Subject: Washing robot for solar panels

Hello,

We sell and service cleaning equipment for contractors who wash solar panels on farm roofs and in fields. They keep asking us for a tracked, radio-controlled washing robot that drives on the panels themselves. We expect to take 200 a year and can pay about 6,500 euros each.

Many rows are only 1.3 m wide, so it can't turn round there and must wash going either way. It should clean a strip of at least 950 mm at 40 m/min, on slopes up to 14 degrees, and cross gaps of 250 mm between panels. The glass must not be scratched. Bristles wear, so their height must be adjustable, and a crew must be able to change a worn brush on site.

Water comes from a pump on the ground through a 1/2 inch hose with the usual quick coupler: 4 bar, 6 l/min at most. The hose can drag on the robot, or hang from it, with 100 N. It must never get under the brushes or tracks.

Our chargers and spares are for 24 V. Plan for nine hours on one charge at an average draw of 280 W. The robot works in full sun at 30 °C and should be protected to IP45. It must stop by itself before a panel's edge, and stop and hold if radio or power fails.

Two people carry it, so no more than 70 kg ready to work. In the van it gets 1,300 x 1,100 x 350 mm, with the hose fittings taken off.

I understand you have a general machine and sheet-metal shop, with outside suppliers for castings, mouldings, rubber, extrusions, tube work, coatings, electronics and catalogue parts.

Regards,
Purchasing

## Design

## What a wet, sloping panel asks

I budget 53.8 kg: a 23 kg body, two brush heads of 7.5 kg and two batteries of 7.9 kg.

- **Climbing:** 53.8 × 9.81 × sin 14° = 128 N, plus 100 N of hose, makes 228 N.
- **Grip:** 228 N over 512 N of normal force needs a friction of 0.45; with up to 62 N of drag from the brushes it is 290 N, which needs 0.57.
- **Carrying:** half of the 70 kg allowed is 343 N, so each of the two handles is rated for 350 N. Handles for 275 N would carry half the budget, 264 N, but not the 294 N of a robot that comes to 60 kg.
- **Energy:** 280 W for nine hours is 2,520 Wh.

## Layout

| Question | Chosen | Rejected | Why it loses |
|---|---|---|---|
| Washing both ways | a brush head at each end | one head | it must turn round, and its front corners sweep a 1.5 m circle on a 1.3 m row |
| Track motors | one at the front, one at the rear | both at one end | each is 180 mm long, and the box has 310 mm between its frames |
| Hose | long arm on a swivel | fixed inlet at the rear | on reversing, the rear brush runs onto the hose |
| Box | flat laminate on folded frames | moulded shell | a tool of, say, 30,000 euros adds 150 euros to each robot in the first year |
| Cooling | finned floor | fan | it needs openings in a box that is hosed |

With the motors at opposite ends, the left track unit is the right one turned round. One set of pieces serves both sides, which helps the price.

## Tracks that pull a hose uphill

A 100 mm wide T10 belt with a rough rubber cover runs on an 18-tooth pulley. One turn moves it 180 mm, so 267 rpm gives 48 m/min. The pitch radius is 28.65 mm, so the climb asks 228 / 2 × 0.02865 = 3.3 N m of each drive. The 24 V, 150 W gearmotor gives 4.7 N m rated and 11.7 peak. The brushes' drag, at most 31 N each, adds 0.9 N m a drive; rolling drag, for which 0.5 N m is left, has to be measured.

At peak the belt pulls 408 N. A 6804 bearing on the hub and a 6001 on a stub axle in the outer plate hold the pulley from both sides, so the gearhead's shaft doesn't carry that load alone. The spring-applied brake holds 1 N m before the 11:1 gearhead, about 11 N m at the pulley.

## Heads that are set by hand and lift off

Each head hangs on two M10 studs a side. Its two brackets turn 12 degrees about the outer studs, which moves the brush 29 mm in height. Four dome nuts clamp it, so no actuator is needed.

In a 250 mm gap the robot dips until the leading brush props it. The brush then carries about 528 × 78 / 475 = 87 N if the belt bears on the panel's edge, and up to 528 × 172 / 569 = 160 N if it gives there and only the last roller bears. That is 12 to 23 N m about the pivots.

The brush is 130 mm across with soft nylon bristles. An 85 W gearmotor turns it at 320 rpm through a 1:1 toothed belt. Its 2 N m give 31 N at the bristle tips.

Eight nozzles of 0.5 l/min at 3 bar take 4.6 l/min at 4 bar. Two heads would take 9.2, more than the pump gives, so only one head is fed at a time.

## Keeping the hose outside the corners

The hoods' far corners lie about 770 mm from the swivel. The coupler's end reaches 824 mm. A hose hanging there with 100 N puts 82 N m through the swivel, or about 86 with the arm's own weight. I buy a rotary union rated for 120 N m.

The arm is 16 x 4 mm tube. It leaves its socket with 81 N m: 81,000 / 377 mm³ = 215 MPa. Hard-drawn 304 yields at 500 MPa; annealed tube, at about 205, would bend.

An 8 mm aluminium stiffener under the lid spreads this load to four corner latches.

## A sealed box that loses heat downward

Walls and lid are 3 mm phenolic laminate, painted white outside against the sun. They weigh about half as much as aluminium of that thickness. Carbon laminate would be no lighter at 3 mm and costs far more.

The floor is aluminium with four finned extrusions below it, in the shade. The track motors lie on it in gap filler, and flat-bar posts lead the drivers' heat down. The fins end 21 mm above the glass. The lid squeezes an 8 mm foam gasket by 4 mm, because the hose may lift it by up to 3, and a gasket squeezed by only 2 would open. I estimate that this takes 220 N of the 880 with which the latches draw the lid down. A membrane vent lets the box breathe.

## Power, stopping and cables

Two 24 V, 55 Ah packs feed a combiner, a 40 A main fuse and a contactor. Each pack holds 77 cells of 5 Ah, which are 5.4 of its 7.9 kg. Rated load is 2 × 8 + 2 × 5 = 26 A. The switch, or loss of radio, drops the contactor, which cuts all drives and lets the brakes close.

Four ultrasonic sensors, two at each end, look down 303 mm ahead of the first road roller. At 0.8 m/s, with 50 ms of delay, friction 0.5 and the hose pulling ahead, it stops in 0.04 + 0.64 / (2 × 3.05) = 0.145 m. Downhill the controller cuts speed to 0.3 m/s beyond 5 degrees and 0.15 beyond 10.

Leads cross the box in two ducts beside the batteries. Each head has one cable, with a plug in the side wall.

## Pieces for 200 robots a year

| Pieces | Material | Process and what it asks |
|---|---|---|
| Walls, lid | phenolic laminate | routed and drilled, then painted white outside; flat, plain outlines |
| Floor, frames, tray, decks | 5052-H32, 2 and 3 mm | laser, press brake where folded; relieved corners |
| Track plates | 6061-T6, 5 mm | laser; only the stub's seat is reamed |
| Road rollers, spacers | 6061-T6 | turned from bar |
| Pulleys, idlers | acetal | turned, the pulley hobbed; outer flanges screwed on |
| Axles, collars, swivel foot | 303 | turned from bar |
| Brackets, end plates, covers, hoods | 304, 5 to 0.8 mm | laser, press brake where folded |
| Heat sinks, spray bars | 6063-T6, 6061-T6 | sawn from extrusions, drilled |
| Hose arm | 304, hard-drawn | sawn tube, threaded; no weld to soften it |

Belts, gearmotors, drivers, batteries, bearings, union, latches, sensors and radio are bought.

## Assembly and service

1. Rivet the heat sinks, frames and tray to the floor, and the walls to the frames.
2. Fit the track motors, then the inner plates with their wheels, then the drive pulleys.
3. Slide on the belts from the side; add outer flanges and plates; tension.
4. Fit decks, wiring and batteries.
5. Build the heads on a gauge and shim each box's collars to another, so that heads can be swapped between robots, and hook them on.
6. Close the lid and screw in the arm.

To remove a head, unscrew its plug, pull off its hose, undo four nuts, tip it up 45 degrees and draw it off. To change a brush, take off the idle end's cover and plate and two screws; the roller slides off and the drive stays.

## Check against the brief

| Target | Verdict |
|---|---|
| 950 mm strip | Bristles met, 1,068 mm; the spray covers an estimated 970 mm at the lowest setting, too close to call before it is measured |
| Wash either way | Partly missed: both brushes work, but the water hose must be changed by hand for one that reaches the leading head; each head needs its own hose, with a 24 V changeover valve |
| 40 m/min | Met at 48 on the level and uphill; missed downhill beyond 5 degrees (18, then 9 m/min). From 40 at 14 degrees it would need 455 mm to stop; will the buyer accept less? |
| 14 degrees | Torque for climb and brushes met, 4.2 of 4.7 N m, with rolling drag still to come; grip to be tested. On slicker glass the hose must be led from above; on a roof an eye on the frame must take a safety line from above, sized for a slide and kept taut by a reel, so that brushes and tracks can't catch it |
| 250 mm gaps | Missed so far, and to be tested: the soft bristles may let the end housings sink to the glass. If they do, each head needs a soft-tyred wheel at both ends of its brush, which the model doesn't have yet. The edge stop also reads a gap as an edge; only a key held on the transmitter may let the robot creep on, at 0.05 m/s and for 250 mm at most, with the hose led from behind. At a real edge 53 mm then remain, and 14 degrees need 27 at a friction of 0.45; but the brush props nothing there, and a hose hanging ahead would tip the robot, with about 100 × 0.77 = 77 N m against 528 × 0.14 = 74. So a switch on the swivel, still to be drawn, must block the key while the arm points ahead |
| No scratches | To be tested; rubber and nylon touch the glass, but see the housings above |
| Adjustable height, brush change on site | Met: 29 mm; hand tools |
| 4 bar, 6 l/min | Met: 4.6 l/min |
| 100 N of hose | Arm met, factor 2.3. Lid to be tested: estimates of its lift run from 1.1 to 3 mm, and the gasket has 4; the latches hold about 110 N m against the hose's 69 |
| Hose clear of brushes and tracks | Reach met by about 50 mm; a slack hose to be tested |
| 24 V | Met by packs and drives; do the buyer's chargers suit lithium packs of seven cells in series, 29.4 V when full? If not, new chargers are needed |
| Nine hours | Not shown yet: 2 × 24 × 55 = 2,640 Wh, and 2,640 / 280 W = 9.4 h, where packs of 52 Ah would give 8.9; whether they give 2,520 Wh of it before they cut off is to be tested, and how soon ageing takes the 5% to spare; if either falls short, the packs must grow |
| 30 °C in full sun | Missed on paper, and to be tested: I estimate 52 °C inside a dark box in a calm. It slows at 50 and stops at 55; the white lid and walls lower it, by a sum still to do |
| IP45 | To be tested |
| Stop at an edge | To be tested; 145 mm worked out on the level and, by the same sum, 187 at 5 degrees downhill, the worst case, against 303 |
| Stop and hold on a failure | Brakes met, about 11 N m each against 3.3; the belts' grip on wet glass to be tested |
| 70 kg | Met: 53.8 kg budgeted; the pieces may come to about 60, which would put 294 N on handles rated for 350 |
| Van space | Met: 1,158 x 1,000 x 302 mm, even with the hose elbows left on the hoods |
| 6,500 euros | Not costed, and to be priced before release; served by no moulds, identical track units, plain laminate and catalogue drives |

## Not yet fit for a wet roof

The model below lacks the second water hose with its changeover valve, the eye for the safety line and the switch on the swivel. For the first, the valve's place and wiring and the hose's run have to be worked out; for the second, the force of a slide and the eye's hold on the frame; for the third, its place and wiring. The safety line and gap crossing hold up its release, and so do the price and the tests of edge stop and grip.

design.py (build123d, millimetres) builds the pieces and their assembly, and ends with product, the parts list, where each made piece names the folder of its shop programs. Its other words: bodies: what moves as one, the first standing still; joins: how the copies of a body hold; joints: a tree, each at 0 in the pose drawn; stops: copies that meet at the end of a range; couples: gears, screws, belts and cables; rolls: how it runs on the floor; cables: drawn only; order: each copy with the way it comes from, and how far; show: about six seconds of the product at work; along: threaded on before the wire is fixed; yearly: how many are made in a year; spec: the ratings, loads, sizes and flows of such a product; drives: what moves each axis. Part 1 of 4:

FILE: design.py
"""Tracked solar panel washing robot with two roller brushes. X is the way of travel, the switch end is the front."""
import math
from collections import defaultdict
from contextlib import contextmanager

from build123d import *


def polar(r, degrees, about=(0, 0)):
    return about[0] + r * math.cos(math.radians(degrees)), about[1] + r * math.sin(math.radians(degrees))


def both(*values):
    return sorted({s * v for v in values for s in (-1, 1)})


# ---------------------------------------------------------------- standards
PITCH = {2.5: 0.45, 3: 0.5, 4: 0.7, 5: 0.8, 6: 1, 8: 1.25, 10: 1.5}
CLEAR = {2.5: 2.9, 3: 3.4, 4: 4.5, 5: 5.5, 6: 6.6, 8: 8.4, 10: 10.5}
FLATS = {3: 5.5, 4: 7, 5: 8, 6: 10, 8: 13, 10: 16}
WASHER = {8: (8.4, 16, 1.6), 10: (10.5, 20, 2)}  # ISO 7089: bore, outside, thickness
NUT_H = {4: 3.2, 5: 4.7, 6: 5.2, 8: 6.8, 10: 8.4}  # ISO 4032
G18, G12, M16 = (9.73, 0.907), (20.96, 1.814), (16, 1.5)  # ISO 228 and ISO 261: diameter, pitch
WHEEL_BEARING, HUB_BEARING, BRUSH_BEARING = (12, 28, 8), (20, 32, 7), (10, 26, 8)  # 6001, 6804, 6000
SEAL, KEY, SMALL_KEY = (12, 22, 7), (4, 20, 2.5, 1.8), (2, 16, 1.2, 1)  # DIN 3760 seal; DIN 6885 keys: width, length, depth in shaft and hub
RIVET_D, RIVET_HOLE, LEAD_IN = 4, 4.1, 0.5
SHEET_EDGE, PLATE_EDGE = 0.2, 0.4  # cut edges that a hand meets are broken so far
TIGHT, TIGHT_SEAT, TIGHT_ACETAL = 0.01, 0.01, 0.2  # bearing fits, each against a shoulder: k6 journal, M7 seat, seat in acetal (it grips up to 90 C)

# ---------------------------------------------------------------- box
BOX_L, BOX_W, LID_Z, PANEL = 550, 320, 178, 3
BOX_Z, PANEL_GAP = 40, 0.5
WALL_X, WALL_Y, FLOOR_Z = BOX_L / 2, BOX_W / 2, BOX_Z + PANEL
WALL_TOP = LID_Z - PANEL  # the lid seats on the walls and laps their edges
ROOM_X, ROOM_Y = WALL_X - PANEL, WALL_Y - PANEL
FRAME_T, FLOOR_T, LEDGE, GASKET_T, GASKET_SQUEEZE, GASKET_W = 2, 2, 22, 8, 4, 8
FRAME_GAP, FRAME_RIB, STIFFENER, STIFFENER_HOLE = 0.5, (50, 118, 5), (498, 268, 8), 56
LEDGE_Z, STIFFENER_Z = WALL_TOP - GASKET_T + GASKET_SQUEEZE, WALL_TOP - STIFFENER[2]
FRAME_H, FRAME_Z, WEB_Y, END_FRAME_W = LEDGE_Z - FLOOR_Z, (LEDGE_Z + FLOOR_Z) / 2, ROOM_Y - FRAME_T, 2 * (ROOM_Y - LEDGE - FRAME_GAP)
RIVET_TOP, RIVET_LOW = 161, 54
SIDE_RIVETS = [(x, RIVET_TOP) for x in both(223, 253)] + [(x, RIVET_LOW) for x in both(85, 253)] + [(0, 101)]
END_RIVETS = [(y, z) for y in both(116, 145) for z in (RIVET_TOP, RIVET_LOW)]
FLOOR_RIVET_X, FLOOR_RIVET_Y, FLOOR_RIVET_IN = both(0, 120, 235), both(70), 13
FLOOR_RIVETS = [(x, y) for x in FLOOR_RIVET_X for y in both(ROOM_Y - FLOOR_RIVET_IN)] + [(x, y) for x in both(ROOM_X - FLOOR_RIVET_IN) for y in FLOOR_RIVET_Y]
LATCH_Y, LATCH_RIVETS, KEEPER_PITCH, KEEPER_T, LATCH_T = 86, (-37, -49), 15, 1.5, 2
LATCH_BASE, LEVER_W, LEVER_PIVOT, LEVER_PIN, LOOP_WIRE, LOOP_EYE, HOOK_Z = (-56, -26, 16), 20, (-29, 9.3), 2, 2.5, (-44, 7), -3
LATCH_SADDLE, SADDLE_RAMP, LOOP_GAP = (-7, -0.5, 4, 26), 3, 1  # back, front, height, width; its 45 degree ramp; the loop's gap to the keeper
KEEPER_RIVETS = [(y + dy, RIVET_TOP) for y in both(LATCH_Y) for dy in both(KEEPER_PITCH / 2)]
SWITCH_Z, SWITCH_CUT, SWITCH_THROW = 153, (28.7, 22), 16
SWITCH_BEZEL, BOOT_H, BOOT_T = (33, 26, 3), 10, 1
BOOT_SQUEEZE = 0.2  # of its rim, between bezel and wall
VENT_Z, VENT_THREAD, VENT_STEM, VENT_FLATS = 85, (12, 1.5), 10, 17  # in the rear wall
END_WINDOW, END_WINDOW_Z = (130, 105), 112.5
SOCKET_X, SOCKET_Z, SOCKET_HOLE, PLUG_REACH = 182, 146, 16.2, 24
BEACON_X, BEACON_D, BEACON_H = 137, 66, 34
BEACON_STUDS, BEACON_HOLE, LAMP_RING_H, AERIAL = [(0, y) for y in both(20)], 12, 16, (41, 9, 0.8)

# ---------------------------------------------------------------- tracks (the right one; the left one is the same unit, turned round)
BELT_Y, BELT_W, BELT_TEETH = 235, 100, 106  # T10, DIN 7721
BELT_BACK, TOOTH_H, TOOTH_ROOT, TOOTH_TIP, CORD = 6.5, 2.5, 5.3, 3.5, 0.95
TREAD_H, TREAD_COLUMNS, TREAD_KNOB, TREAD_DRAFT = 1.5, 8, (8, 10), 30
RIB_W, RIB_H, RIB_GROOVE = 10, 4.5, (12, 3)  # guide rib and its groove in the wheels
DRIVE_X, IDLER_X, WHEEL_Z, ROLLER_X, ROLLER_D = 212, -208.5, 78, both(57, 172), 42
ROLLER_Z = ROLLER_D / 2 + TOOTH_H + BELT_BACK
PULLEY_TEETH, PULLEY_D, FLANGE_D, WHEEL_FACE = 18, 55.4, 68, BELT_W + 2
PULLEY_HOB, PULLEY_FLANK, PULLEY_SHIFT, PULLEY_BACKLASH = 3, 14.5, 0.5, 1.3  # a module 3 hob, set to cut the T10 groove
IDLER_D = PULLEY_D - 2 * TOOTH_H
OUTER_Y, OUTER_T, PLATE_X, PLATE_TOP, PLATE_END_Z, LOBE_Z, LOBE_FOOT, LOBE_ROOT = 304, 5, 244, 112, 47, 17, 13, 42
INNER_Y, INNER_T, INNER_TOP, INNER_X = 174, 5, 105, (-227, 240)
INNER_FACE, OUTER_FACE = INNER_Y + INNER_T, OUTER_Y - OUTER_T
WHEEL_Y = INNER_FACE + WASHER[8][2]
WHEEL_L, WHEEL_BORE = OUTER_FACE - WASHER[8][2] - WHEEL_Y, 22
AXLE_D, AXLE_STUDS, IDLER_SLOT = 15, (20, 17), 10
IDLER_RELEASE, WHEEL_FLOAT = 9, 0.2  # further travel inward, to 22 mm of slack in the belt; end play of a wheel's second bearing
IDLER_RIM, AXLE_SOCKET, AXLE_PILOT, AXLE_HOLE = 60, (4.05, 4), (4.1, 6), 9  # the idler's inner flange; socket and its pilot: across, deep; in the outer plate
TRACK_BOLTS, SPACER_D = [(x, 92) for x in both(117)], 28
HANDLE_Z, HANDLE_PITCH, HANDLE_L, HANDLE_H, HANDLE_W, HANDLE_FOOT = 97, 112, 132, 32, 17, 7
MOTOR_D, MOTOR_PILOT, MOTOR_PCD, MOTOR_SHAFT, MOTOR_LENGTHS = 57, 36, 46, 48, (55, 90, 35)  # gearhead, motor, brake
MOTOR_SCREWS = [polar(MOTOR_PCD / 2, a) for a in (45, 135, 225, 315)]
MOTOR_PILOT_L = 5  # it reaches through the side frame into the seal housing
CARRIER_D, CARRIER_T, CARRIER_AT = 32, 5, -25  # the output shaft ends in the planet carrier, which holds it in the gearhead
HOUSING_D, HOUSING_SINK, HUB_FLANGE, HUB_NOSE, KEY_Y = 58, 6, 4, 22, 190
PULLEY_Y, PULLEY_SEAT, PULLEY_SCREWS, PULLEY_TAP = BELT_Y - WHEEL_FACE / 2, 10, [polar(19.5, a) for a in (60, 180, 300)], 15
HUB_SCREWS = [(-y, x) for x, y in PULLEY_SCREWS]
FLANGE_Y, FLANGE_T = PULLEY_Y + WHEEL_FACE, 4
STUB_D, STUB_COLLAR, STUB_FLATS, STUB_PILOT, STUB_STUD = 16, (28, 8), 24, (10, 3.5), 15  # collar and pilot: across, long
TENSIONER_EYE, TENSIONER_LUG, TENSIONER_W, TENSION_SCREW = 4, (33, 41), 20, 35
JACK_X = -227
JACK_Y, JACK_FLATS, JACK_H, JACK_STUD, JACK_SCREW = OUTER_FACE - 4.5, 12, 8, 9, 25

# ---------------------------------------------------------------- brush heads (the front one, with its brush on the glass)
PIVOT, LOCK_R, BRACKET_SLOPE, BRACKET_REACH, BRACKET_T = (256, 119), 33, 14, 71, 5
HEAD_RANGE, HEAD_POSE = (-6, 6), {"front": 4, "rear": 2}  # 29 mm of height: new tips touch at 0, and 15 mm below that are for bend and wear
STUD_SLOT, UNHOOK, TAIL_GATE = 10.3, 45, 185  # a head that is tipped up so far leaves its pivot studs, and draws off the others by that gate
SHIM, COLLAR_FLATS, COLLAR_H, COLLAR_FACE, COLLAR_LEAD = (10.2, 22, 1.2), 22, 7, 16, 30  # the collar's cone leads a bracket in from 1.7 mm aside
HEAD_PLAY = 0.2  # a side; heads are built on a gauge, and 0.2 to 2.2 of shims bring each body's collars to another, both within 0.1
BRACKET_Y = WALL_Y + SHIM[2] + COLLAR_H + HEAD_PLAY
SADDLE_U, SADDLE_H, SADDLE_W, SADDLE_SCREWS, SADDLE_PITCH = (-26, -6), 24, 24, [(-19.5, v) for v in both(7)], 12
SADDLE_Y = BRACKET_Y + BRACKET_T + SADDLE_W / 2
HEAD_Y, COVER_L, COVER_W, COVER_DEPTH, COVER_T, COVER_MID = 575, 158, 46, 35, 1, 57
END_Y, END_T, END_GAP = HEAD_Y - COVER_DEPTH, 4, 0.3
BEAM_D, BEAM_WALL, PLUG_HEAD, PLUG_SPIGOT = 25, 2.5, 33, 35
BEAM_Y = END_Y - PLUG_HEAD
SLEEVE, SLEEVE_HOLE, SLEEVE_SEAT = (6, 8, 23), 8.1, BEAM_WALL - BEAM_D / 2  # bore, outside, length
PLUG_BORE, PLUG_SCREW_R, PLUG_TAP, BEAM_DRAIN_Y, BEAM_DRAIN = 7, 8, 11, 400, 4.5
DOWEL, DOWEL_SEAT, DOWEL_HOLES, PIN_D, PIN_L, PIN_Y = (4, 12), 8, (3.98, 4.03), 5, 24, 496  # dowels: tight in the plug, sliding in the plate
DOWEL_FLOAT = 0.6  # the second dowel stands in a slot that points at the first, and takes up the scatter of their distance
ARM_SLOPE, BEAM_S, MOTOR_S, POST_S = 27, 81, 115, (31, 54)  # places on an end plate count from the brush axis
BRUSH_D, BRISTLE_Y, CORE_D, CORE_Y, TUFT_RINGS, TUFTS = 130, 535, 40, 525, 54, 28
TUBE_D, TUBE_WALL, STUB_PLUG, STUB_END, CORE_SCREW_Y, CORE_SEAT = 30, 2, 30, 572, 512, CORE_D / 2 - 1
CUP_D, CUP_L, CUP_SCREWS = 42, 11, [polar(17, a) for a in (0, 135, 225)]
CUP_FLOOR, CUP_BORE, CUP_SPIGOT = 1.5, 20, (24, 3)
BRUSH_FLOAT = 0.5  # behind each bearing in its cup: it takes up the sawn lengths of beam and tube
BEARING_Y = END_Y - CUP_FLOOR - BRUSH_FLOAT - BRUSH_BEARING[2]
BRUSH_MOTOR_D, BRUSH_MOTOR_LENGTHS, BRUSH_LEAD_S, BRUSH_LEAD_Y, LEAD_RISE = 36, (16, 72), 107, 498, {"front": 33, "rear": 42}
BRUSH_MOTOR_PILOT, BRUSH_MOTOR_SCREWS, SHAFT_D, SMALL_KEY_Y = 16, [polar(15, a) for a in (45, 135, 225, 315)], 8, 562
MOTOR_SLIDE = 4  # in slots: 2 inward to fit the belt, 2 outward to tension it
SMALL_TEETH, SMALL_PITCH, SMALL_D, SMALL_BELT_W, SMALL_Y, SMALL_HUB, SMALL_RIM, SMALL_FACE = 16, 5, 24.32, 9, 549, (20, 8), 1.5, 11  # HTD 5M
SET_SCREW_Z = 2 * SMALL_RIM + SMALL_FACE + SMALL_HUB[1] / 2
SENSOR, SENSOR_SCREWS, SENSOR_Y, SENSOR_DROP = (26, 15, 10), [(s, 2.5) for s in both(9)], 519, 20  # under each end of the hood's lip
SENSOR_PLATE_T, SENSOR_FLANGE, SENSOR_LEG, SENSOR_LIP_SCREWS = 2, 18, 24, both(8)
SENSOR_THREAD, SENSOR_STUB, SENSOR_PLUG = (8, 1), 7, (10, 18, 13, 9)  # M8 plug, IEC 61076-2-104: across, long, place and reach of its outlet
HOOD_Y, HOOD_T, HOOD_R, HOOD_START, HOOD_CORNER = 535, 0.8, 1, -7, 3
HOOD_FACETS = [(25, 0), (46, 55), (80, 3), (18, -46), (19, -6)]  # width, heading from the flange on the beam
HOOD_SCREW_Y, HOOD_RIVET_Y, BAR_SCREW_Y, BAR_AT = 482, both(0, 243), both(*range(46, 461, 46)), 10
BAR, BAR_CORNER, BAR_HEEL, BAR_Y, BAR_PLUG, NOZZLE_PITCH = 18, 1, 2, 484, (8, 10), 115
NOZZLE_Y = both(*[(k + 0.5) * NOZZLE_PITCH for k in range(4)])  # the outer fans land short of the sensors' beams, and run on under the brush's ends
NOZZLE_AIM = 25  # the bar's underside is slanted: the fans lean 5 degrees ahead, pass 12 mm before the bristles and meet the glass 230 wide
BAR_BORE, BAR_BORE_X, BAR_SCREW, BAR_SCREW_X, BAR_TAP, BOND = 8.2, -2, 2.5, 5.5, 9, (2.5, 5.5)  # the screws pass beside the bore
GUARD_L, GUARD_R, GUARD_T, GUARD_FLAT, GUARD_WRAP, GUARD_TAB, GUARD_SCREWS = 98, 26, 3, 40, 160, (25, 13.5), [(80, 17.5), (94, 17.5)]
ELBOW_H, ELBOW_REACH, ELBOW_HEX, HOSE_D, HOSE_BOW = 34, 23.5, 10, 8, [(-245, 0, 225), (-365, 0, 211)]
JOINT, JOINT_Y, JOINT_AT, MOTOR_TIE_Y, CLIP_Y = (14, 9, 24), {"front": 332, "rear": 365}, (4, BEAM_D / 2 + HOOD_T + 4.5), 510, 256
CONNECTOR, CONNECTOR_V, CONNECTOR_GAP = (15, 56), BEAM_D / 2 + HOOD_T + 8, 14  # the brush motor's: across, long; it lies so far beyond the lead joint
CLIP_R, FLANGE_CLIP, HOOD_CLIP_AT, HOOD_CLIP_Y = 4.5, (10, 505), 71, both(0, 230, 460) + [518]  # sensor leads: on the flange, then under the hood's top

# ---------------------------------------------------------------- water inlet and transmitter
SWIVEL_X, FOOT_D, FOOT_T, POST_H, PORT_Z, PORT_FLAT = -66, 62, 6, 41, 15, 12.5
POST_D = 30
FOOT_SCREWS = [polar(23, a) for a in (45, 135, 225, 315)]
FOOT_BORE, FOOT_TAP, SPINDLE_D, SPINDLE_NOSE, SPINDLE_L, SPINDLE_FLATS = 8, 17, 20, 14, 36, 27  # ISO 1179 port and stud end G1/2
SPINDLE_H, UNION_D, UNION_H, UNION_W, UNION_TOP, UNION_FACE, UNION_TAP, ARM_Z = 8, 48, 38, 26, 300, 14, 15, 286
UNION_CAP = (20, 1.5)
ARM_POSE, ARM_D, ARM_WALL, ARM_L, ARM_THREAD = -5.3, 16, 4, 705, 14
NIPPLE_D, NIPPLE_HEAD, NIPPLE_FLATS, NIPPLE_NOSE, NIPPLE_RELIEF = 24, 14, 22, 14, (18.4, 3)
NIPPLE_L, NIPPLE_SLEEVE = 35, 21.5
NIPPLE_SOCKET, NIPPLE_LAND = 26, 16  # a reamed land carries the arm's moment, and the thread behind it only the pull
ADAPTOR_L, ADAPTOR_FLATS, ADAPTOR_NOSE, ADAPTOR_RELIEF = 26, 24, 10, (18, 3)
RADIO_AT, RADIO_TURN, RADIO_TILT, RADIO_FACE, GIMBALS, STICK_LEANS = (33, -63), 4, 7, 35, [(-19, y) for y in both(49)], (0, 28)

# ---------------------------------------------------------------- electrics
BATTERY, BATTERY_X, BATTERY_PLUG, BATTERY_WELL = (138, 260, 110), 70, (52, 0), 12  # plug and handle lie in wells of that depth
TRAY, PAD_T, STRAP_W, STRAP_T, STRAP_SLOT_Z = (286, 268, 26), 5, 25, 1.2, 16
BATTERY_Z = FLOOR_Z + FRAME_T + PAD_T
DECK_X, DECK_Y, DECK_T, DECK_POST = (146, 266), 133, 3, 70
DECK_POSTS = [(x, y) for x in (154, (DRIVE_X + MOTOR_D / 2 + ROOM_X - LEDGE) / 2) for y in both(127)]  # the outer ones midway between motor and end frame
POST_BAR, POST_EDGE, POST_TAP, SEALING_WASHER = (30, 8), 6, 10, (4, 9, 1.5)
UNDERSIDE = FLOOR_Z - FLOOR_T
SINK_L, SINK_BASE, FINS, FIN_PITCH, FIN_T, FIN_H = 120, 2, 13, 10, 1.5, 18  # the fins end 21 above the glass, higher than the track plates
SINK_END = 190  # within the outer road rollers' outline: when the robot dips into a gap, a panel's edge meets the belts and not the fins
SINKS, SINK_RIVETS = [(x, y) for x in both(SINK_END - SINK_L / 2) for y in both(61)], [(x, y) for x in both(45) for y in both(45)]
MOTOR_CORNER, MOTOR_BED = 9, (47, 76)  # gap filler between a track motor and the floor: wide, long
DECK_Z = FLOOR_Z + DECK_POST + DECK_T
DRIVER_X, DRIVER_Y, DRIVER_SCREWS, DRIVER_PORT = 214, {"track": 24, "brush": 90}, [(0, y) for y in both(28)], (32, 14)
BOARD, BOARD_AT, BOARD_POST, BOARD_HOLES = (110, 80, 1.6), (207, -54), 8, [(x, y) for x in both(50) for y in both(35)]
BOARD_PORTS = {  # JST sockets: x, y, pins, series; only ports with the same pin-out take the same plug
    "rear sensors": (-37.5, 33, 4, "PH"), "rear brush": (-22.5, 33, 4, "XH"), "rear track": (-7.5, 33, 4, "XH"),
    "front sensors": (7.5, 33, 4, "PH"), "front brush": (22.5, 33, 4, "XH"), "front track": (37.5, 33, 4, "XH"),
    "beacon": (-36, -33, 2, "PH"), "front brake": (-24, -33, 2, "XH"), "rear brake": (-12, -33, 2, "XH"), "contactor": (0, -33, 3, "PH"),
    "supply": (15, -33, 2, "VH"), "receiver": (34, -33, 3, "ZH"), "brake supply": (-44, -6, 3, "XH")}
RECEIVER, RECEIVER_AT, FUSE_AT, CONTACTOR_AT, BLOCK_AT = (47, 26, 15), (190, -112), (-205, -24), (-236, -64), (-205, -100)
PACK_FUSE_AT, COMBINER_AT = (160, 70), (-177, -64)
DUCT, DUCT_Y = (280, 12.5, 25), 142.5  # trunking under each side ledge keeps the leads off the packs
LANES = {  # heights at which the leads cross the decks; a driver has plus, minus and signal
    "fuse": 161, "contactor": 163, "return": 148, "coil": 164, "receiver": 146, "front brake": 151, "rear brake": 153, "front sensors": 144, "rear sensors": 148,
    "front track": (159, 149, 164), "front brush": (152, 156, 160), "rear track": (148, 160, 163), "rear brush": (160, 157, 158), "packs": (158, 164), "brake supply": 154}
LID_PLUG, LID_LOOP = (185, -45), [(185, -75), (215, -75), (215, -126), (155, -126)]  # the slack lets the lid be raised to reach its plug
FUSE_SCREWS, CONTACTOR_SCREWS, BLOCK_SCREWS = [(x, 0) for x in both(28)], [(x, 0) for x in both(23)], [(x, 0) for x in both(43)]
PACK_FUSE_SCREWS, COMBINER_SCREWS = [(0, y) for y in both(26)], [(x, 0) for x in both(24)]

FOOTED, HUNG = (Align.CENTER, Align.CENTER, Align.MIN), (Align.CENTER, Align.CENTER, Align.MAX)


# ================================================================ sketches and features that several pieces share
def shifted(points, by):
    return [(x + by[0], y + by[1]) for x, y in points]


def outline(points, plane=Plane.XY):
    """A closed outline; a third number rounds that corner."""
    corners = [p[:2] for p in points]
    if sum(a[0] * b[1] - b[0] * a[1] for a, b in zip(corners, corners[1:] + corners[:1])) < 0:
        corners.reverse()
    with BuildSketch(plane) as sketch:
        Polygon(*corners, align=None)
        for x, y, radius in (p for p in points if len(p) == 3):
            fillet(sketch.vertices().sort_by_distance((x, y, 0))[0], radius)
    return sketch.sketch


def stepped(start, *steps, bore=False):
    """Radius and height along a turned face: steps are (diameter, end); every edge that stands out has a lead-in."""
    sign, points = -1 if bore else 1, []
    for k, (d, end) in enumerate(steps):
        r = d / 2
        before = sign * (r - steps[k - 1][0] / 2) if k else 2 * LEAD_IN
        after = sign * (r - steps[k + 1][0] / 2) if k + 1 < len(steps) else 2 * LEAD_IN
        points += [(r - sign * LEAD_IN, start), (r, start + LEAD_IN)] if before > LEAD_IN else [(r, start)]
        points += [(r, end - LEAD_IN), (r - sign * LEAD_IN, end)] if after > LEAD_IN else [(r, end)]
        start = end
    return points


def half_section(outside, inside=None):
    return outline(outside + (inside or [(0, outside[0][1]), (0, outside[-1][1])])[::-1], Plane.XZ)


def holes(points, d):
    """Holes in the sketch at hand."""
    with Locations(*points):
        Circle(d / 2, mode=Mode.SUBTRACT)


def drill(mouths, way, d, depth):
    """Holes in the part at hand."""
    with Locations(*[Plane(p, z_dir=way) for p in mouths]):
        Cylinder(d / 2, depth, align=FOOTED, mode=Mode.SUBTRACT)


def break_rim(part, t, size, covered=()):
    """Chamfers both edges of the cut rim of the sheet at hand; size 0 leaves it as cut."""
    if size:
        narrow = [face for face in part.faces() if face.area < t * face.outer_wire().length / 2]
        rim = [e for face in narrow if any(abs(e.length - t) < 0.001 for e in face.edges().filter_by(GeomType.LINE)) for e in face.edges()]
        chamfer([e for e in rim if rim.count(e) == 1 and e not in covered], size)


def hexagon(flats, z=0):
    with BuildSketch(Plane.XY.offset(z)) as sketch:
        RegularPolygon(flats / 2, 6, major_radius=False)
    return sketch.sketch


def channel(width, height, t, plane):
    """Section of a folded U whose inside radius is its thickness."""
    w = width / 2
    return outline([(-w, height), (-w, 0, 2 * t), (w, 0, 2 * t), (w, height), (w - t, height), (w - t, t, t), (t - w, t, t), (t - w, height)], plane)


def tray(length, width, height, t):
    """A sheet with its four edges folded up and its corners relieved."""
    with BuildPart() as part:
        extrude(channel(width, height, t, Plane.YZ), amount=length / 2 - 2.5 * t, both=True)
        extrude(channel(length, height, t, Plane.XZ), amount=width / 2 - 2.5 * t, both=True)
    return part.part


# ================================================================ box
SINK_HOLES = [p for at in SINKS for p in shifted(SINK_RIVETS, at)]
TRAY_RIVETS = [(x, y) for x, y in SINK_HOLES if abs(x) < TRAY[0] / 2]  # the sinks' inner rivets also hold the battery tray


def make_floor():  # aluminium: motors, decks and frames give it their heat, and it lies in the shade
    with BuildPart() as part:
        with BuildSketch():
            RectangleRounded(2 * ROOM_X - PANEL_GAP, 2 * ROOM_Y - PANEL_GAP, 1)
            holes(FLOOR_RIVETS + SINK_HOLES, RIVET_HOLE)
            holes([(s * x, y) for x, y in DECK_POSTS for s in (-1, 1)], CLEAR[4])
        extrude(amount=FLOOR_T)
    return part.part


FIN_Y = [(k - (FINS - 1) / 2) * FIN_PITCH for k in range(FINS)]
SINK_SECTION = [(FIN_Y[-1] + FIN_T / 2, 0), (FIN_Y[0] - FIN_T / 2, 0)] + [
    (y + s * FIN_T / 2, SINK_BASE + h, 0.5) for y in FIN_Y for s, h in ((-1, 0), (-1, FIN_H), (1, FIN_H), (1, 0))][1:-1]


def make_heat_sink():  # under the floor, on heat paste, with its fins along the way of travel
    with BuildPart() as part:
        extrude(outline(SINK_SECTION, Plane.YZ), amount=SINK_L / 2, both=True)
        drill([(x, y, 0) for x, y in SINK_RIVETS], (0, 0, 1), RIVET_HOLE, SINK_BASE)
    return part.part


HEAD_STUDS = [(s * x, z) for x, z in (PIVOT, polar(LOCK_R, 180 - BRACKET_SLOPE, PIVOT)) for s in (-1, 1)]
SOCKETS = [(x, SOCKET_Z) for x in both(SOCKET_X)]
SIDE_HOLES = [(SIDE_RIVETS, RIVET_HOLE), (HEAD_STUDS + TRACK_BOLTS, CLEAR[10])]
MOTOR_HOLES = [([(DRIVE_X, WHEEL_Z)], MOTOR_PILOT + 0.3), (shifted(MOTOR_SCREWS, (DRIVE_X, WHEEL_Z)), CLEAR[4])]


def make_left_wall():
    with BuildPart() as part:
        with BuildSketch():
            with Locations((0, (BOX_Z + WALL_TOP) / 2)):
                Rectangle(BOX_L, WALL_TOP - BOX_Z)
            for points, d in SIDE_HOLES:
                holes(points, d)
            holes([(DRIVE_X, WHEEL_Z)], HOUSING_D + 2 * PANEL_GAP)
        extrude(amount=PANEL)
    return part.part


def make_right_wall():
    with BuildPart() as part:
        add(make_left_wall())
        drill([(x, z, 0) for x, z in SOCKETS], (0, 0, 1), SOCKET_HOLE, PANEL)
    return part.part


def end_panel():
    with BuildPart() as part:
        with BuildSketch():
            with Locations((0, (BOX_Z + WALL_TOP) / 2)):
                Rectangle(2 * ROOM_Y, WALL_TOP - BOX_Z)
            holes(END_RIVETS + KEEPER_RIVETS, RIVET_HOLE)
        extrude(amount=PANEL)
    return part.part


def make_rear_wall():
    with BuildPart() as part:
        add(end_panel())
        drill([(0, VENT_Z, 0)], (0, 0, 1), VENT_THREAD[0] + 0.2, PANEL)
    return part.part


def make_front_wall():
    with BuildPart() as part:
        add(end_panel())
        with BuildSketch():
            with Locations((0, SWITCH_Z)):
                RectangleRounded(*SWITCH_CUT, 1.7)
        extrude(amount=PANEL, mode=Mode.SUBTRACT)
    return part.part


LATCH_HOLES = [(x, y) for dx in LATCH_RIVETS for x in both(WALL_X + dx) for y in both(LATCH_Y)]


def make_lid():
    with BuildPart() as part:
        with BuildSketch():
            RectangleRounded(BOX_L - PANEL_GAP, BOX_W, 1)
            holes(LATCH_HOLES, RIVET_HOLE)
            holes(shifted(FOOT_SCREWS, (SWIVEL_X, 0)), CLEAR[5])
            holes(shifted(BEACON_STUDS, (BEACON_X, 0)), CLEAR[4])
            holes([(BEACON_X, 0)], BEACON_HOLE)
        extrude(amount=PANEL)
    return part.part


def make_lid_stiffener():  # it leads the hose arm's leverage to the latches and walls, and locates the lid between the ledges
    with BuildPart() as part:
        with BuildSketch():
            RectangleRounded(*STIFFENER[:2], 10)
            holes(LATCH_HOLES, RIVET_HOLE)
            holes(shifted(FOOT_SCREWS, (SWIVEL_X, 0)), CLEAR[5])
            holes([(BEACON_X, 0)], STIFFENER_HOLE)
        extrude(amount=STIFFENER[2])
    return part.part


def make_side_frame():
    with BuildPart() as part:
        with Locations((0, FRAME_Z)):
            add(tray(2 * ROOM_X, FRAME_H, LEDGE, FRAME_T))
        for points, d in SIDE_HOLES + MOTOR_HOLES + [(SOCKETS, SOCKET_HOLE)]:
            drill([(x, z, 0) for x, z in points], (0, 0, 1), d, FRAME_T)
        drill([(x, FLOOR_Z, FLOOR_RIVET_IN) for x in FLOOR_RIVET_X], (0, 1, 0), RIVET_HOLE, FRAME_T)
        for s in (-1, 1):
            drill([(s * ROOM_X, z, ROOM_Y - y) for y, z in END_RIVETS if y > END_FRAME_W / 2], (-s, 0, 0), RIVET_HOLE, FRAME_T)
    return part.part


def make_frame_rib():  # it leads a track bolt's bending moment into the side frame's flanges
    with BuildPart() as part:
        with BuildSketch():
            with Locations((0, FRAME_Z - TRACK_BOLTS[0][1])):
                RectangleRounded(*FRAME_RIB[:2], 5)
            holes([(0, 0)], CLEAR[10])
        extrude(amount=FRAME_RIB[2])
    return part.part


def make_end_frame():
    with BuildPart() as part:
        extrude(channel(FRAME_H, LEDGE, FRAME_T, Plane.YZ.shift_origin((0, FRAME_Z, 0))), amount=END_FRAME_W / 2, both=True)
        drill([(y, z, 0) for y, z in END_RIVETS + KEEPER_RIVETS if abs(y) < END_FRAME_W / 2], (0, 0, 1), RIVET_HOLE, FRAME_T)
        drill([(y, FLOOR_Z, FLOOR_RIVET_IN) for y in FLOOR_RIVET_Y], (0, 1, 0), RIVET_HOLE, FRAME_T)
        with BuildSketch():
            with Locations((0, END_WINDOW_Z)):
                RectangleRounded(*END_WINDOW, 10)
        extrude(amount=FRAME_T, mode=Mode.SUBTRACT)
    return part.part


GASKET, FOAM_R = (2 * ROOM_X - 5 * FRAME_T, 2 * ROOM_Y - 5 * FRAME_T), 3
GASKET_WINDOW = [side - 2 * GASKET_W for side in GASKET]
PAD = [side - 5 * FRAME_T for side in TRAY[:2]]


def make_lid_gasket():  # very soft sealing foam, bought 8 high and drawn squeezed: about 220 N press it to 4, until the lid seats on the walls
    with BuildPart() as part:
        with BuildSketch():
            RectangleRounded(*GASKET, FOAM_R)
            RectangleRounded(*GASKET_WINDOW, FOAM_R, mode=Mode.SUBTRACT)
        extrude(amount=GASKET_T - GASKET_SQUEEZE)
    return part.part


def make_battery_tray():
    with BuildPart() as part:
        add(tray(*TRAY, FRAME_T))
        drill([(x, y, 0) for x, y in TRAY_RIVETS], (0, 0, 1), RIVET_HOLE, FRAME_T)
        with BuildSketch(Plane.XZ):
            with Locations(*[(x, STRAP_SLOT_Z) for x in both(BATTERY_X)]):
                SlotOverall(STRAP_W + 5, 4)
        extrude(amount=TRAY[1], both=True, mode=Mode.SUBTRACT)
    return part.part


def make_battery_pad():
    with BuildPart() as part:
        with BuildSketch():
            RectangleRounded(*PAD, FOAM_R)
        extrude(amount=PAD_T)
    return part.part


def deck_units(end):
    """The electrics on a deck: piece, place in the robot's x and y, and screws."""
    s = 1 if end == "front" else -1
    units = [("Motor driver", (s * DRIVER_X, y), DRIVER_SCREWS) for y in DRIVER_Y.values()] + [("Pack fuse", (s * PACK_FUSE_AT[0], PACK_FUSE_AT[1]), PACK_FUSE_SCREWS)]
    if end == "rear":
        units += [("Pack combiner", COMBINER_AT, COMBINER_SCREWS), ("Fuse holder", FUSE_AT, FUSE_SCREWS), ("Contactor", CONTACTOR_AT, CONTACTOR_SCREWS), ("Distribution block", BLOCK_AT, BLOCK_SCREWS)]
    return units


def deck_taps(end):
    return [p for _, at, screws in deck_units(end) for p in shifted(screws, at)] + (shifted(BOARD_HOLES, BOARD_AT) if end == "front" else [])


def deck(end):
    s, (x0, x1), (notch_x, notch_from, notch_to) = 1 if end == "front" else -1, DECK_X, (162, -13, 33)
    edge = [(x0, -DECK_Y, 3), (x1, -DECK_Y, 3), (x1, DECK_Y, 3), (x0, DECK_Y, 3), (x0, notch_to, 3), (notch_x, notch_to, 4), (notch_x, notch_from, 4), (x0, notch_from, 3)]
    with BuildPart() as part:
        extrude(outline([(s * x, s * y, r) for x, y, r in edge]), amount=DECK_T)
        drill([(s * x, y, 0) for x, y in DECK_POSTS], (0, 0, 1), CLEAR[4], DECK_T)
        drill([(x, y, 0) for x, y in deck_taps(end)], (0, 0, 1), 3, DECK_T)
    return part.part


def make_front_deck():
    return deck("front")


def make_rear_deck():
    return deck("rear")


def make_deck_post():  # flat bar: the four of a deck lead its drivers' heat to the floor
    with BuildPart() as part:
        with Locations((POST_EDGE - POST_BAR[0] / 2, 0)):
            Box(*POST_BAR, DECK_POST, align=FOOTED)
        for d, depth in ((4, POST_TAP), (4 - PITCH[4], POST_TAP + 3)):
            drill([(0, 0, 0)], (0, 0, 1), d, depth)
            drill([(0, 0, DECK_POST)], (0, 0, -1), d, depth)
    return part.part


def make_controller_board():
    with BuildPart() as part:
        with BuildSketch():
            Rectangle(*BOARD[:2])
            holes(BOARD_HOLES, 3.2)
        extrude(amount=BOARD[2])
    return part.part


# ================================================================ track unit
ROLLERS = [(x, ROLLER_Z) for x in ROLLER_X]


def lobes():
    """The lower edge of a track plate: a lobe at each roller, arches between them."""
    return [p for x in ROLLER_X for p in ((x - LOBE_ROOT, PLATE_END_Z, 25), (x - LOBE_FOOT, LOBE_Z, 22), (x + LOBE_FOOT, LOBE_Z, 22), (x + LOBE_ROOT, PLATE_END_Z, 25))]


def make_outer_track_plate(edge=PLATE_EDGE):
    with BuildPart() as part:
        extrude(outline([(-PLATE_X, PLATE_TOP, 2), (-PLATE_X, PLATE_END_Z, 2), *lobes(), (PLATE_X, PLATE_END_Z, 2), (PLATE_X, PLATE_TOP, 2)]), amount=OUTER_T)
        break_rim(part, OUTER_T, edge)
        with BuildSketch():
            with Locations((IDLER_X, WHEEL_Z)):
                SlotCenterToCenter(IDLER_SLOT, CLEAR[8])
        extrude(amount=OUTER_T, mode=Mode.SUBTRACT)
        for points, d in ((ROLLERS, AXLE_HOLE), ([(DRIVE_X, WHEEL_Z)], STUB_PILOT[0]), ([(JACK_X, WHEEL_Z)], RIVET_HOLE)):  # H7 for the stub, on which the plate centres itself
            drill([(x, z, 0) for x, z in points], (0, 0, 1), d, OUTER_T)
        drill([(x, HANDLE_Z, 0) for x in both(HANDLE_PITCH / 2)], (0, 0, 1), CLEAR[6], OUTER_T)
    return part.part


def make_inner_track_plate(edge=PLATE_EDGE):
    x0, x1 = INNER_X
    with BuildPart() as part:
        extrude(outline([(x0, INNER_TOP, 3), (x0, PLATE_END_Z, 2), *lobes(), (x1, PLATE_END_Z, 12), (x1, INNER_TOP, 24)]), amount=INNER_T)
        break_rim(part, INNER_T, edge)
        with BuildSketch():
            with Locations((IDLER_X + IDLER_RELEASE / 2, WHEEL_Z)):
                SlotCenterToCenter(IDLER_SLOT + IDLER_RELEASE, CLEAR[8])
        extrude(amount=INNER_T, mode=Mode.SUBTRACT)
        for points, d in ((ROLLERS, CLEAR[8]), (TRACK_BOLTS, CLEAR[10]), ([(DRIVE_X, WHEEL_Z)], MOTOR_PILOT + 0.3)):
            drill([(x, z, 0) for x, z in points], (0, 0, 1), d, INNER_T)
    return part.part


SPACER = stepped(0, (SPACER_D, INNER_Y - WALL_Y))


def make_track_spacer():
    with BuildPart() as part:
        revolve(half_section(SPACER), Axis.Z)
        Hole(CLEAR[10] / 2)
    return part.part


SEAT_D, SEAT_L, BELT_MID = WHEEL_BEARING[1], WHEEL_BEARING[2], BELT_Y - WHEEL_Y
IDLER_L, STUB_Y = FLANGE_Y - WHEEL_Y, FLANGE_Y - PULLEY_SEAT
IDLER_SEAT = STUB_Y - WHEEL_Y
ROLLER_INSIDE = stepped(0, (SEAT_D - TIGHT_SEAT, SEAT_L), (WHEEL_BORE, WHEEL_L - SEAT_L - WHEEL_FLOAT), (SEAT_D - TIGHT_SEAT, WHEEL_L), bore=True)
IDLER_INSIDE = stepped(0, (SEAT_D - TIGHT_ACETAL, SEAT_L), (WHEEL_BORE, IDLER_SEAT - WHEEL_FLOAT), (SEAT_D - TIGHT_ACETAL, IDLER_L), bore=True)
ROLLER = stepped(0, (ROLLER_D, WHEEL_L))
IDLER = stepped(0, (IDLER_RIM, IDLER_L - WHEEL_FACE), (IDLER_D, IDLER_L))


def groove(d, middle, width):
    """Section of a turned groove, from its floor outward."""
    return outline([(d / 2, middle - width / 2), (d, middle - width / 2), (d, middle + width / 2), (d / 2, middle + width / 2)], Plane.XZ)


def make_road_roller():
    with BuildPart() as part:
        revolve(half_section(ROLLER, ROLLER_INSIDE), Axis.Z)
        revolve(groove(ROLLER_D - 2 * RIB_GROOVE[1], BELT_MID, RIB_GROOVE[0]), Axis.Z, mode=Mode.SUBTRACT)
    return part.part


def flange_taps(z, way):
    """Three tapped holes in an end of the wheel at hand."""
    for d, depth in ((4, PULLEY_TAP), (4 - PITCH[4], PULLEY_TAP + 3)):
        drill([(x, y, z) for x, y in PULLEY_SCREWS], (0, 0, way), d, depth)


def make_idler():  # its outer flange is screwed on after the belt
    with BuildPart() as part:
        revolve(half_section(IDLER, IDLER_INSIDE), Axis.Z)
        revolve(groove(IDLER_D - 2 * RIB_GROOVE[1], BELT_MID, RIB_GROOVE[0]), Axis.Z, mode=Mode.SUBTRACT)
        flange_taps(IDLER_L, -1)
    return part.part


JOURNAL = WHEEL_BEARING[0] + TIGHT
AXLE = stepped(-AXLE_STUDS[0], (8, 0), (JOURNAL, SEAT_L), (AXLE_D, WHEEL_L - SEAT_L), (JOURNAL, WHEEL_L), (8, WHEEL_L + AXLE_STUDS[1]))


def make_wheel_axle():
    top = AXLE[-1][1]
    with BuildPart() as part:
        revolve(half_section(AXLE), Axis.Z)
        drill([(0, 0, top)], (0, 0, -1), *AXLE_PILOT)
        extrude(hexagon(AXLE_SOCKET[0], top), amount=-AXLE_SOCKET[1], mode=Mode.SUBTRACT)  # a key holds it against its lock nut
    return part.part


IDLER_AXLE = (stepped(-AXLE_STUDS[0], (8, 0), (JOURNAL, SEAT_L), (AXLE_D, IDLER_SEAT), (JOURNAL, IDLER_SEAT + SEAT_L + LEAD_IN))[:-1]
              + stepped(IDLER_SEAT + SEAT_L, (WHEEL_BEARING[0] - 0.05, WHEEL_L), (8, WHEEL_L + AXLE_STUDS[1]))[1:])


def make_idler_axle():  # the outer jack screw runs in its cross hole, which also takes a tommy bar
    with BuildPart() as part:
        revolve(half_section(IDLER_AXLE), Axis.Z)
        drill([(-AXLE_D / 2, 0, JACK_Y - WHEEL_Y)], (1, 0, 0), 4, AXLE_D)
    return part.part


JACK_POST = stepped(-JACK_STUD, (4, 0))[:2] + [(2, 0)]


def make_jack_post():  # it stands inside the outer plate; the screw through it draws the idler axle's outer end out
    with BuildPart() as part:
        extrude(hexagon(JACK_FLATS), amount=JACK_H)
        revolve(half_section(JACK_POST), Axis.Z)
        drill([(0, JACK_FLATS / 2, OUTER_FACE - JACK_Y)], (0, -1, 0), CLEAR[4], JACK_FLATS)
    return part.part


STUB_L = OUTER_FACE - STUB_Y
STUB_AXLE = stepped(0, (WHEEL_BEARING[0] - 0.02, SEAT_L), (STUB_D, STUB_L - STUB_COLLAR[1]), (STUB_COLLAR[0], STUB_L),
                    (STUB_PILOT[0] - 0.03, STUB_L + STUB_PILOT[1]), (8, STUB_L + STUB_STUD))


def make_stub_axle():  # piloted and clamped in the outer plate, it slides into the pulley's bearing (g6) and takes 180 N of the belt's 408
    with BuildPart() as part:
        revolve(half_section(STUB_AXLE), Axis.Z)
        with Locations(*[(x, 0, STUB_L) for x in both(STUB_FLATS / 2 + 2)]):
            Box(4, *STUB_COLLAR, align=HUNG, mode=Mode.SUBTRACT)
    return part.part


PULLEY = stepped(0, (PULLEY_D, WHEEL_FACE))
PULLEY_INSIDE = stepped(0, (SEAT_D, PULLEY_SEAT), (WHEEL_BORE, WHEEL_FACE - PULLEY_SEAT), (SEAT_D - TIGHT_ACETAL, WHEEL_FACE), bore=True)


def pulley_flank(r):
    """The point at radius r on the involute flank of the groove that lies along x."""
    pitch_r, angle = PULLEY_HOB * PULLEY_TEETH / 2, math.radians(PULLEY_FLANK)
    gap = PULLEY_HOB * (math.pi / 2 - 2 * PULLEY_SHIFT * math.tan(angle)) + PULLEY_BACKLASH
    there = math.acos(min(pitch_r * math.cos(angle) / r, 1))
    return polar(r, math.degrees(gap / 2 / pitch_r - math.tan(angle) + angle + math.tan(there) - there))


def make_drive_pulley():
    root = PULLEY_HOB * (PULLEY_TEETH / 2 - 1.25 + PULLEY_SHIFT)
    flank = [pulley_flank(r) for r in (root, PULLEY_D / 2 - 1.2, PULLEY_D / 2 + 0.3)]
    with BuildPart() as part:
        revolve(half_section(PULLEY, PULLEY_INSIDE), Axis.Z)
        with BuildSketch():
            with PolarLocations(0, PULLEY_TEETH):
                Polygon(*[(x, -y) for x, y in flank], *flank[::-1], align=None)
        extrude(amount=WHEEL_FACE, mode=Mode.SUBTRACT)
        revolve(groove(IDLER_D - 2 * RIB_GROOVE[1], WHEEL_FACE / 2, RIB_GROOVE[0]), Axis.Z, mode=Mode.SUBTRACT)
        flange_taps(0, 1)
        flange_taps(WHEEL_FACE, -1)
    return part.part


PULLEY_FLANGE = stepped(SEAT_L - PULLEY_SEAT, (SEAT_D - 0.2, 0), (FLANGE_D, FLANGE_T))


def make_pulley_flange():
    with BuildPart() as part:
        revolve(half_section(PULLEY_FLANGE), Axis.Z)
        Hole(WHEEL_BORE / 2)
        with Locations(*[(x, y, FLANGE_T) for x, y in PULLEY_SCREWS]):
            CounterSinkHole(CLEAR[4] / 2, 4.5, FLANGE_T, 90)
    return part.part


HUB_SEAT = INNER_FACE - PULLEY_Y
HUB = stepped(HUB_SEAT - HUB_BEARING[2], (HUB_BEARING[0] + TIGHT, HUB_SEAT), (23.5, -HUB_FLANGE), (FLANGE_D, 0), (SEAT_D - 0.05, PULLEY_SEAT - 1), (WHEEL_BORE - 1, HUB_NOSE))
HUB_INSIDE = stepped(HUB[0][1], (SEAL[0], HUB_NOSE), bore=True)

def make_drive_hub():
    with BuildPart() as part:
        revolve(half_section(HUB, HUB_INSIDE), Axis.Z)
        Box(SEAL[0] / 2 + KEY[3], KEY[0], 4 * HUB_NOSE, align=(Align.MIN, Align.CENTER, Align.CENTER), mode=Mode.SUBTRACT)
        with Locations(*[Plane((x, y, -HUB_FLANGE), z_dir=(0, 0, -1)) for x, y in HUB_SCREWS]):
            CounterSinkHole(CLEAR[4] / 2, 4.5, HUB_FLANGE, 90)
    return part.part


HOUSING_L = INNER_FACE - ROOM_Y
HOUSING = stepped(0, (HOUSING_D, HOUSING_L - INNER_T), (MOTOR_PILOT, HOUSING_L))
REGISTER_L, SEAL_AT, HOUSING_BORE = MOTOR_PILOT_L - FRAME_T + 0.5, 5, 18
HOUSING_REGISTER = stepped(0, (MOTOR_PILOT, REGISTER_L), bore=True)[:2] + [(MOTOR_PILOT / 2, REGISTER_L), (HOUSING_BORE / 2, REGISTER_L)]
HOUSING_INSIDE = HOUSING_REGISTER + [(HOUSING_BORE / 2, SEAL_AT), (SEAL[1] / 2, SEAL_AT)] + stepped(
    SEAL_AT, (SEAL[1], SEAL_AT + SEAL[2] + 1), (28, HOUSING_L - HUB_BEARING[2] - WHEEL_FLOAT), (HUB_BEARING[1], HOUSING_L), bore=True)[2:]


def make_seal_housing():  # its H7 register centres it on the gearhead's pilot; the hub's bearing slides in its H7 seat
    with BuildPart() as part:
        revolve(half_section(HOUSING, HOUSING_INSIDE), Axis.Z)
        mouths = [(x, y, HOUSING_L - INNER_T) for x, y in MOTOR_SCREWS]
        drill(mouths, (0, 0, -1), CLEAR[4], HOUSING_L)
        drill(mouths, (0, 0, -1), 8, HOUSING_SINK)
    return part.part


TENSIONER = [(-10, -TENSIONER_EYE), (TENSIONER_LUG[1], -TENSIONER_EYE), (TENSIONER_LUG[1], INNER_T + 1), (TENSIONER_LUG[0], INNER_T + 1), (TENSIONER_LUG[0], 0), (-10, 0)]


def make_tensioner():  # its eye goes over the idler's axle, its screw bears on the inner plate's end
    with BuildPart() as part:
        extrude(outline(TENSIONER, Plane.XZ), amount=TENSIONER_W / 2, both=True)
        Hole(CLEAR[8] / 2)
        drill([(TENSIONER_LUG[0], 0, INNER_T / 2)], (1, 0, 0), 4, TENSIONER_LUG[1])
    return part.part


# ================================================================ brush head
def lock_stud(angle):
    """Where the inner stud lies in the bracket of a head at that angle."""
    return polar(LOCK_R, 180 - angle)


def make_head_bracket():  # it hooks over both studs, and the head's weight keeps it there
    tail, fork, gate = -LOCK_R - 17, BRACKET_REACH, lock_stud(HEAD_RANGE[1])
    with BuildPart() as part:
        extrude(outline([(tail, 17, 7), (tail, -14, 9), (0, -16, 40), (fork + 4, -39, 6), (fork + 4, 0), (fork - 9, 0), (fork - 9, 17, 3), (0, 21, 60)]), amount=BRACKET_T)
        with BuildSketch():
            for angle in (0, HEAD_RANGE[1]):  # the pivot's hook, flared toward its mouth
                with BuildLine(mode=Mode.PRIVATE) as lift:
                    CenterArc(lock_stud(angle), LOCK_R, -angle, -UNHOOK)
                SlotArc(lift.wire(), STUD_SLOT)
            with BuildLine(mode=Mode.PRIVATE) as swing:
                CenterArc((0, 0), LOCK_R, 180 - HEAD_RANGE[1], HEAD_RANGE[1] - HEAD_RANGE[0])
            SlotArc(swing.wire(), STUD_SLOT)
            SlotCenterPoint(polar(12, TAIL_GATE, gate), gate, STUD_SLOT)
            with Locations((fork, 0)):
                Circle(BEAM_D / 2 + 0.2)
            SlotCenterPoint((38, -15), (55, -21), 10)
            with Locations(*shifted(SADDLE_SCREWS, (fork, 0))):
                Circle(CLEAR[5] / 2)
        extrude(amount=BRACKET_T, mode=Mode.SUBTRACT)
    return part.part


COLLAR_CONE = [polar(6, -COLLAR_LEAD, (COLLAR_FACE / 2, COLLAR_H)), (COLLAR_FACE / 2, COLLAR_H)]


def make_stud_collar():  # it holds a stud in the wall; 400 N of the dome nut's pull take up the play and seat a head's bracket on it
    with BuildPart() as part:
        extrude(hexagon(COLLAR_FLATS), amount=COLLAR_H)
        revolve(half_section([(COLLAR_CONE[0][0], 0)] + COLLAR_CONE), Axis.Z, mode=Mode.INTERSECT)
        Hole(5)
    return part.part


SENSOR_ANGLE = 90 + HOOD_FACETS[-1][1] - BRACKET_SLOPE + HEAD_RANGE[0] / 2  # between flange and leg: at work the leg is square to the glass within 3 degrees
SENSOR_SEAT = Rot(0, -SENSOR_ANGLE, 0) * Plane((SENSOR_DROP, 0, -SENSOR_PLATE_T), (0, -1, 0), (0, 0, -1)).location
SENSOR_TAPS = [Plane(SENSOR_SEAT * Pos(*p)) for p in SENSOR_SCREWS]
SENSOR_FLANGE_TAPS = [(SENSOR_FLANGE / 2 + BAR_SCREW_X, y, 0) for y in SENSOR_LIP_SCREWS]


def make_sensor_plate():  # an angle under the hood's lip, ahead of the brush; its leg shields the sensor from the bristles' spray
    t, foot = SENSOR_PLATE_T, polar(SENSOR_LEG, SENSOR_ANGLE)
    section = [(SENSOR_FLANGE, 0), (0, 0, 2 * t), foot, polar(t, SENSOR_ANGLE - 90, foot), (t / math.tan(math.radians(SENSOR_ANGLE / 2)), t, t), (SENSOR_FLANGE, t)]
    with BuildPart() as part:
        extrude(outline(section, Plane.XZ), amount=SENSOR[0] / 2, both=True)
        drill(SENSOR_FLANGE_TAPS, (0, 0, 1), BAR_SCREW, t)
        with Locations(*SENSOR_TAPS):
            Cylinder(1.5, t, align=HUNG, mode=Mode.SUBTRACT)
    return part.part


def make_beam_saddle():
    with BuildPart() as part:
        with BuildSketch():
            with Locations((sum(SADDLE_U) / 2, 0)):
                Rectangle(SADDLE_U[1] - SADDLE_U[0], SADDLE_H)
            holes([(0, 0)], BEAM_D)
            holes(SADDLE_SCREWS, 5)
        extrude(amount=SADDLE_W / 2, both=True)
        drill([(0, 0, z) for z in both(SADDLE_PITCH / 2)], (-1, 0, 0), 5, -SADDLE_U[0])
    return part.part


BEAM_BOLTS = [y + dy for y in both(SADDLE_Y) for dy in both(SADDLE_PITCH / 2)]


def make_head_beam():
    r = BEAM_D / 2
    with BuildPart() as part:
        Cylinder(r, 2 * BEAM_Y)
        Hole(r - BEAM_WALL)
        for d, depth in ((CLEAR[5], BEAM_D), (SLEEVE_HOLE, r - SLEEVE_SEAT)):
            drill([(r, 0, z) for z in BEAM_BOLTS], (-1, 0, 0), d, depth)
        drill([(0, r, z) for z in HOOD_RIVET_Y], (0, -1, 0), RIVET_HOLE, r)
        drill([(0, r, z) for z in both(HOOD_SCREW_Y)], (0, -1, 0), CLEAR[4], r)
        drill([(0, -r, z) for z in both(BEAM_DRAIN_Y)], (0, 1, 0), BEAM_DRAIN, r)  # drains
        drill([(0, r, z) for z in both(PIN_Y)], (0, -1, 0), PIN_D, BEAM_D)  # cross pins clock the plugs
    return part.part


def make_beam_sleeve():  # through it a screw clamps one wall of the beam to the saddle, and can't crush the tube
    with BuildPart() as part:
        Cylinder(SLEEVE[1] / 2, SLEEVE[2], align=FOOTED)
        Hole(SLEEVE[0] / 2)
    return part.part


PLUG_D = BEAM_D - 2 * BEAM_WALL - 0.2
BEAM_PLUG = stepped(-PLUG_SPIGOT, (PLUG_D, 0), (BEAM_D, PLUG_HEAD))


def make_beam_plug():
    with BuildPart() as part:
        revolve(half_section(BEAM_PLUG), Axis.Z)
        Hole(PLUG_BORE / 2)
        mouths = [(x, 0, PLUG_HEAD) for x in both(PLUG_SCREW_R)]
        drill(mouths, (0, 0, -1), 4, PLUG_TAP)
        drill(mouths, (0, 0, -1), 4 - PITCH[4], PLUG_TAP + 3)
        drill([(0, 0, HOOD_SCREW_Y - BEAM_Y)], (0, 1, 0), 4, BEAM_D)
        drill([(0, y, PLUG_HEAD) for y in both(PLUG_SCREW_R)], (0, 0, -1), DOWEL_HOLES[0], DOWEL_SEAT + 1)
        drill([(0, BEAM_D / 2, PIN_Y - BEAM_Y)], (0, -1, 0), PIN_D, BEAM_D)
    return part.part


PLUG_SCREWS, PLUG_DOWELS = [[polar(r, BRACKET_SLOPE - ARM_SLOPE + a, (BEAM_S, 0)) for r in both(PLUG_SCREW_R)] for a in (0, 90)]
END_TAPS = [(s, 0) for s in POST_S]


def dowel_slot():
    with BuildSketch() as sketch:
        with Locations(PLUG_DOWELS[1]):
            SlotCenterToCenter(DOWEL_FLOAT, DOWEL_HOLES[1], rotation=BRACKET_SLOPE - ARM_SLOPE + 90)
    return sketch.sketch


def make_idle_end_plate():
    inset = 2 * (COVER_T + END_GAP)
    with BuildPart() as part:
        with BuildSketch():
            with Locations((COVER_MID, 0)):
                RectangleRounded(COVER_L - inset, COVER_W - inset, 1.5)
            holes([(0, 0)], CUP_SPIGOT[0] + 0.2)
            holes(CUP_SCREWS + PLUG_SCREWS, CLEAR[4])
            holes(PLUG_DOWELS[:1], DOWEL_HOLES[1])
            holes(END_TAPS, 4)
        extrude(amount=END_T)
        extrude(dowel_slot(), amount=END_T, mode=Mode.SUBTRACT)
    return part.part


def make_drive_end_plate():
    with BuildPart() as part:
        add(make_idle_end_plate())
        with BuildSketch():
            with Locations((MOTOR_S, 0)):
                SlotCenterToCenter(MOTOR_SLIDE, BRUSH_MOTOR_PILOT + 0.3)
                with Locations(*BRUSH_MOTOR_SCREWS):
                    SlotCenterToCenter(MOTOR_SLIDE, CLEAR[3])
        extrude(amount=END_T, mode=Mode.SUBTRACT)
        drill([(s, v, 0) for s, v in GUARD_SCREWS], (0, 0, 1), CLEAR[3], END_T)
    return part.part


def make_left_end_cover(edge=SHEET_EDGE):
    t, rise = COVER_T, COVER_DEPTH - 3 * COVER_T
    with BuildPart() as part:
        with Locations((COVER_MID, 0)):
            add(tray(COVER_L, COVER_W, COVER_DEPTH, t))
        with Locations(*[(COVER_MID, v, COVER_DEPTH) for v in both((COVER_W - t) / 2)]):  # the long walls lap the short ones
            Box(COVER_L, t, rise, align=HUNG)
        with Locations(*[(COVER_MID + s, 0, COVER_DEPTH) for s in both((COVER_L - t) / 2)]):
            Box(t, COVER_W - 2 * t - 0.4, rise, align=HUNG)
        inside = part.edges().filter_by(Axis.Z).filter_by_position(Axis.X, *[COVER_MID + s for s in both((COVER_L - t) / 2)])
        break_rim(part, t, edge, covered=inside)  # all but the inner side of the corners' seams
        drill([(s, 0, 0) for s in POST_S], (0, 0, 1), CLEAR[4], t)
        with BuildSketch(Plane.XZ):  # drain in the underside, at its low end
            with Locations((COVER_MID - COVER_L / 2 + 9, COVER_DEPTH / 2)):
                SlotOverall(10, 4)
        extrude(amount=COVER_W, mode=Mode.SUBTRACT)
    return part.part


def make_right_end_cover(edge=SHEET_EDGE):
    with BuildPart() as part:
        add(make_left_end_cover(edge))
        mirror(about=Plane.XZ, mode=Mode.REPLACE)
    return part.part


CUP = stepped(0, (CUP_D, CUP_L), (CUP_SPIGOT[0], CUP_L + CUP_SPIGOT[1]))
CUP_INSIDE = stepped(0, (BRUSH_BEARING[1], CUP_L - CUP_FLOOR), (CUP_BORE, CUP[-1][1]), bore=True)[:-2] + [(CUP_BORE / 2, CUP[-1][1])]


def make_bearing_cup():  # open toward the brush: it slides off its bearing (H7) together with the end plate
    with BuildPart() as part:
        revolve(half_section(CUP, CUP_INSIDE), Axis.Z)
        drill([(x, y, 0) for x, y in CUP_SCREWS], (0, 0, 1), 4, CUP_L)
    return part.part
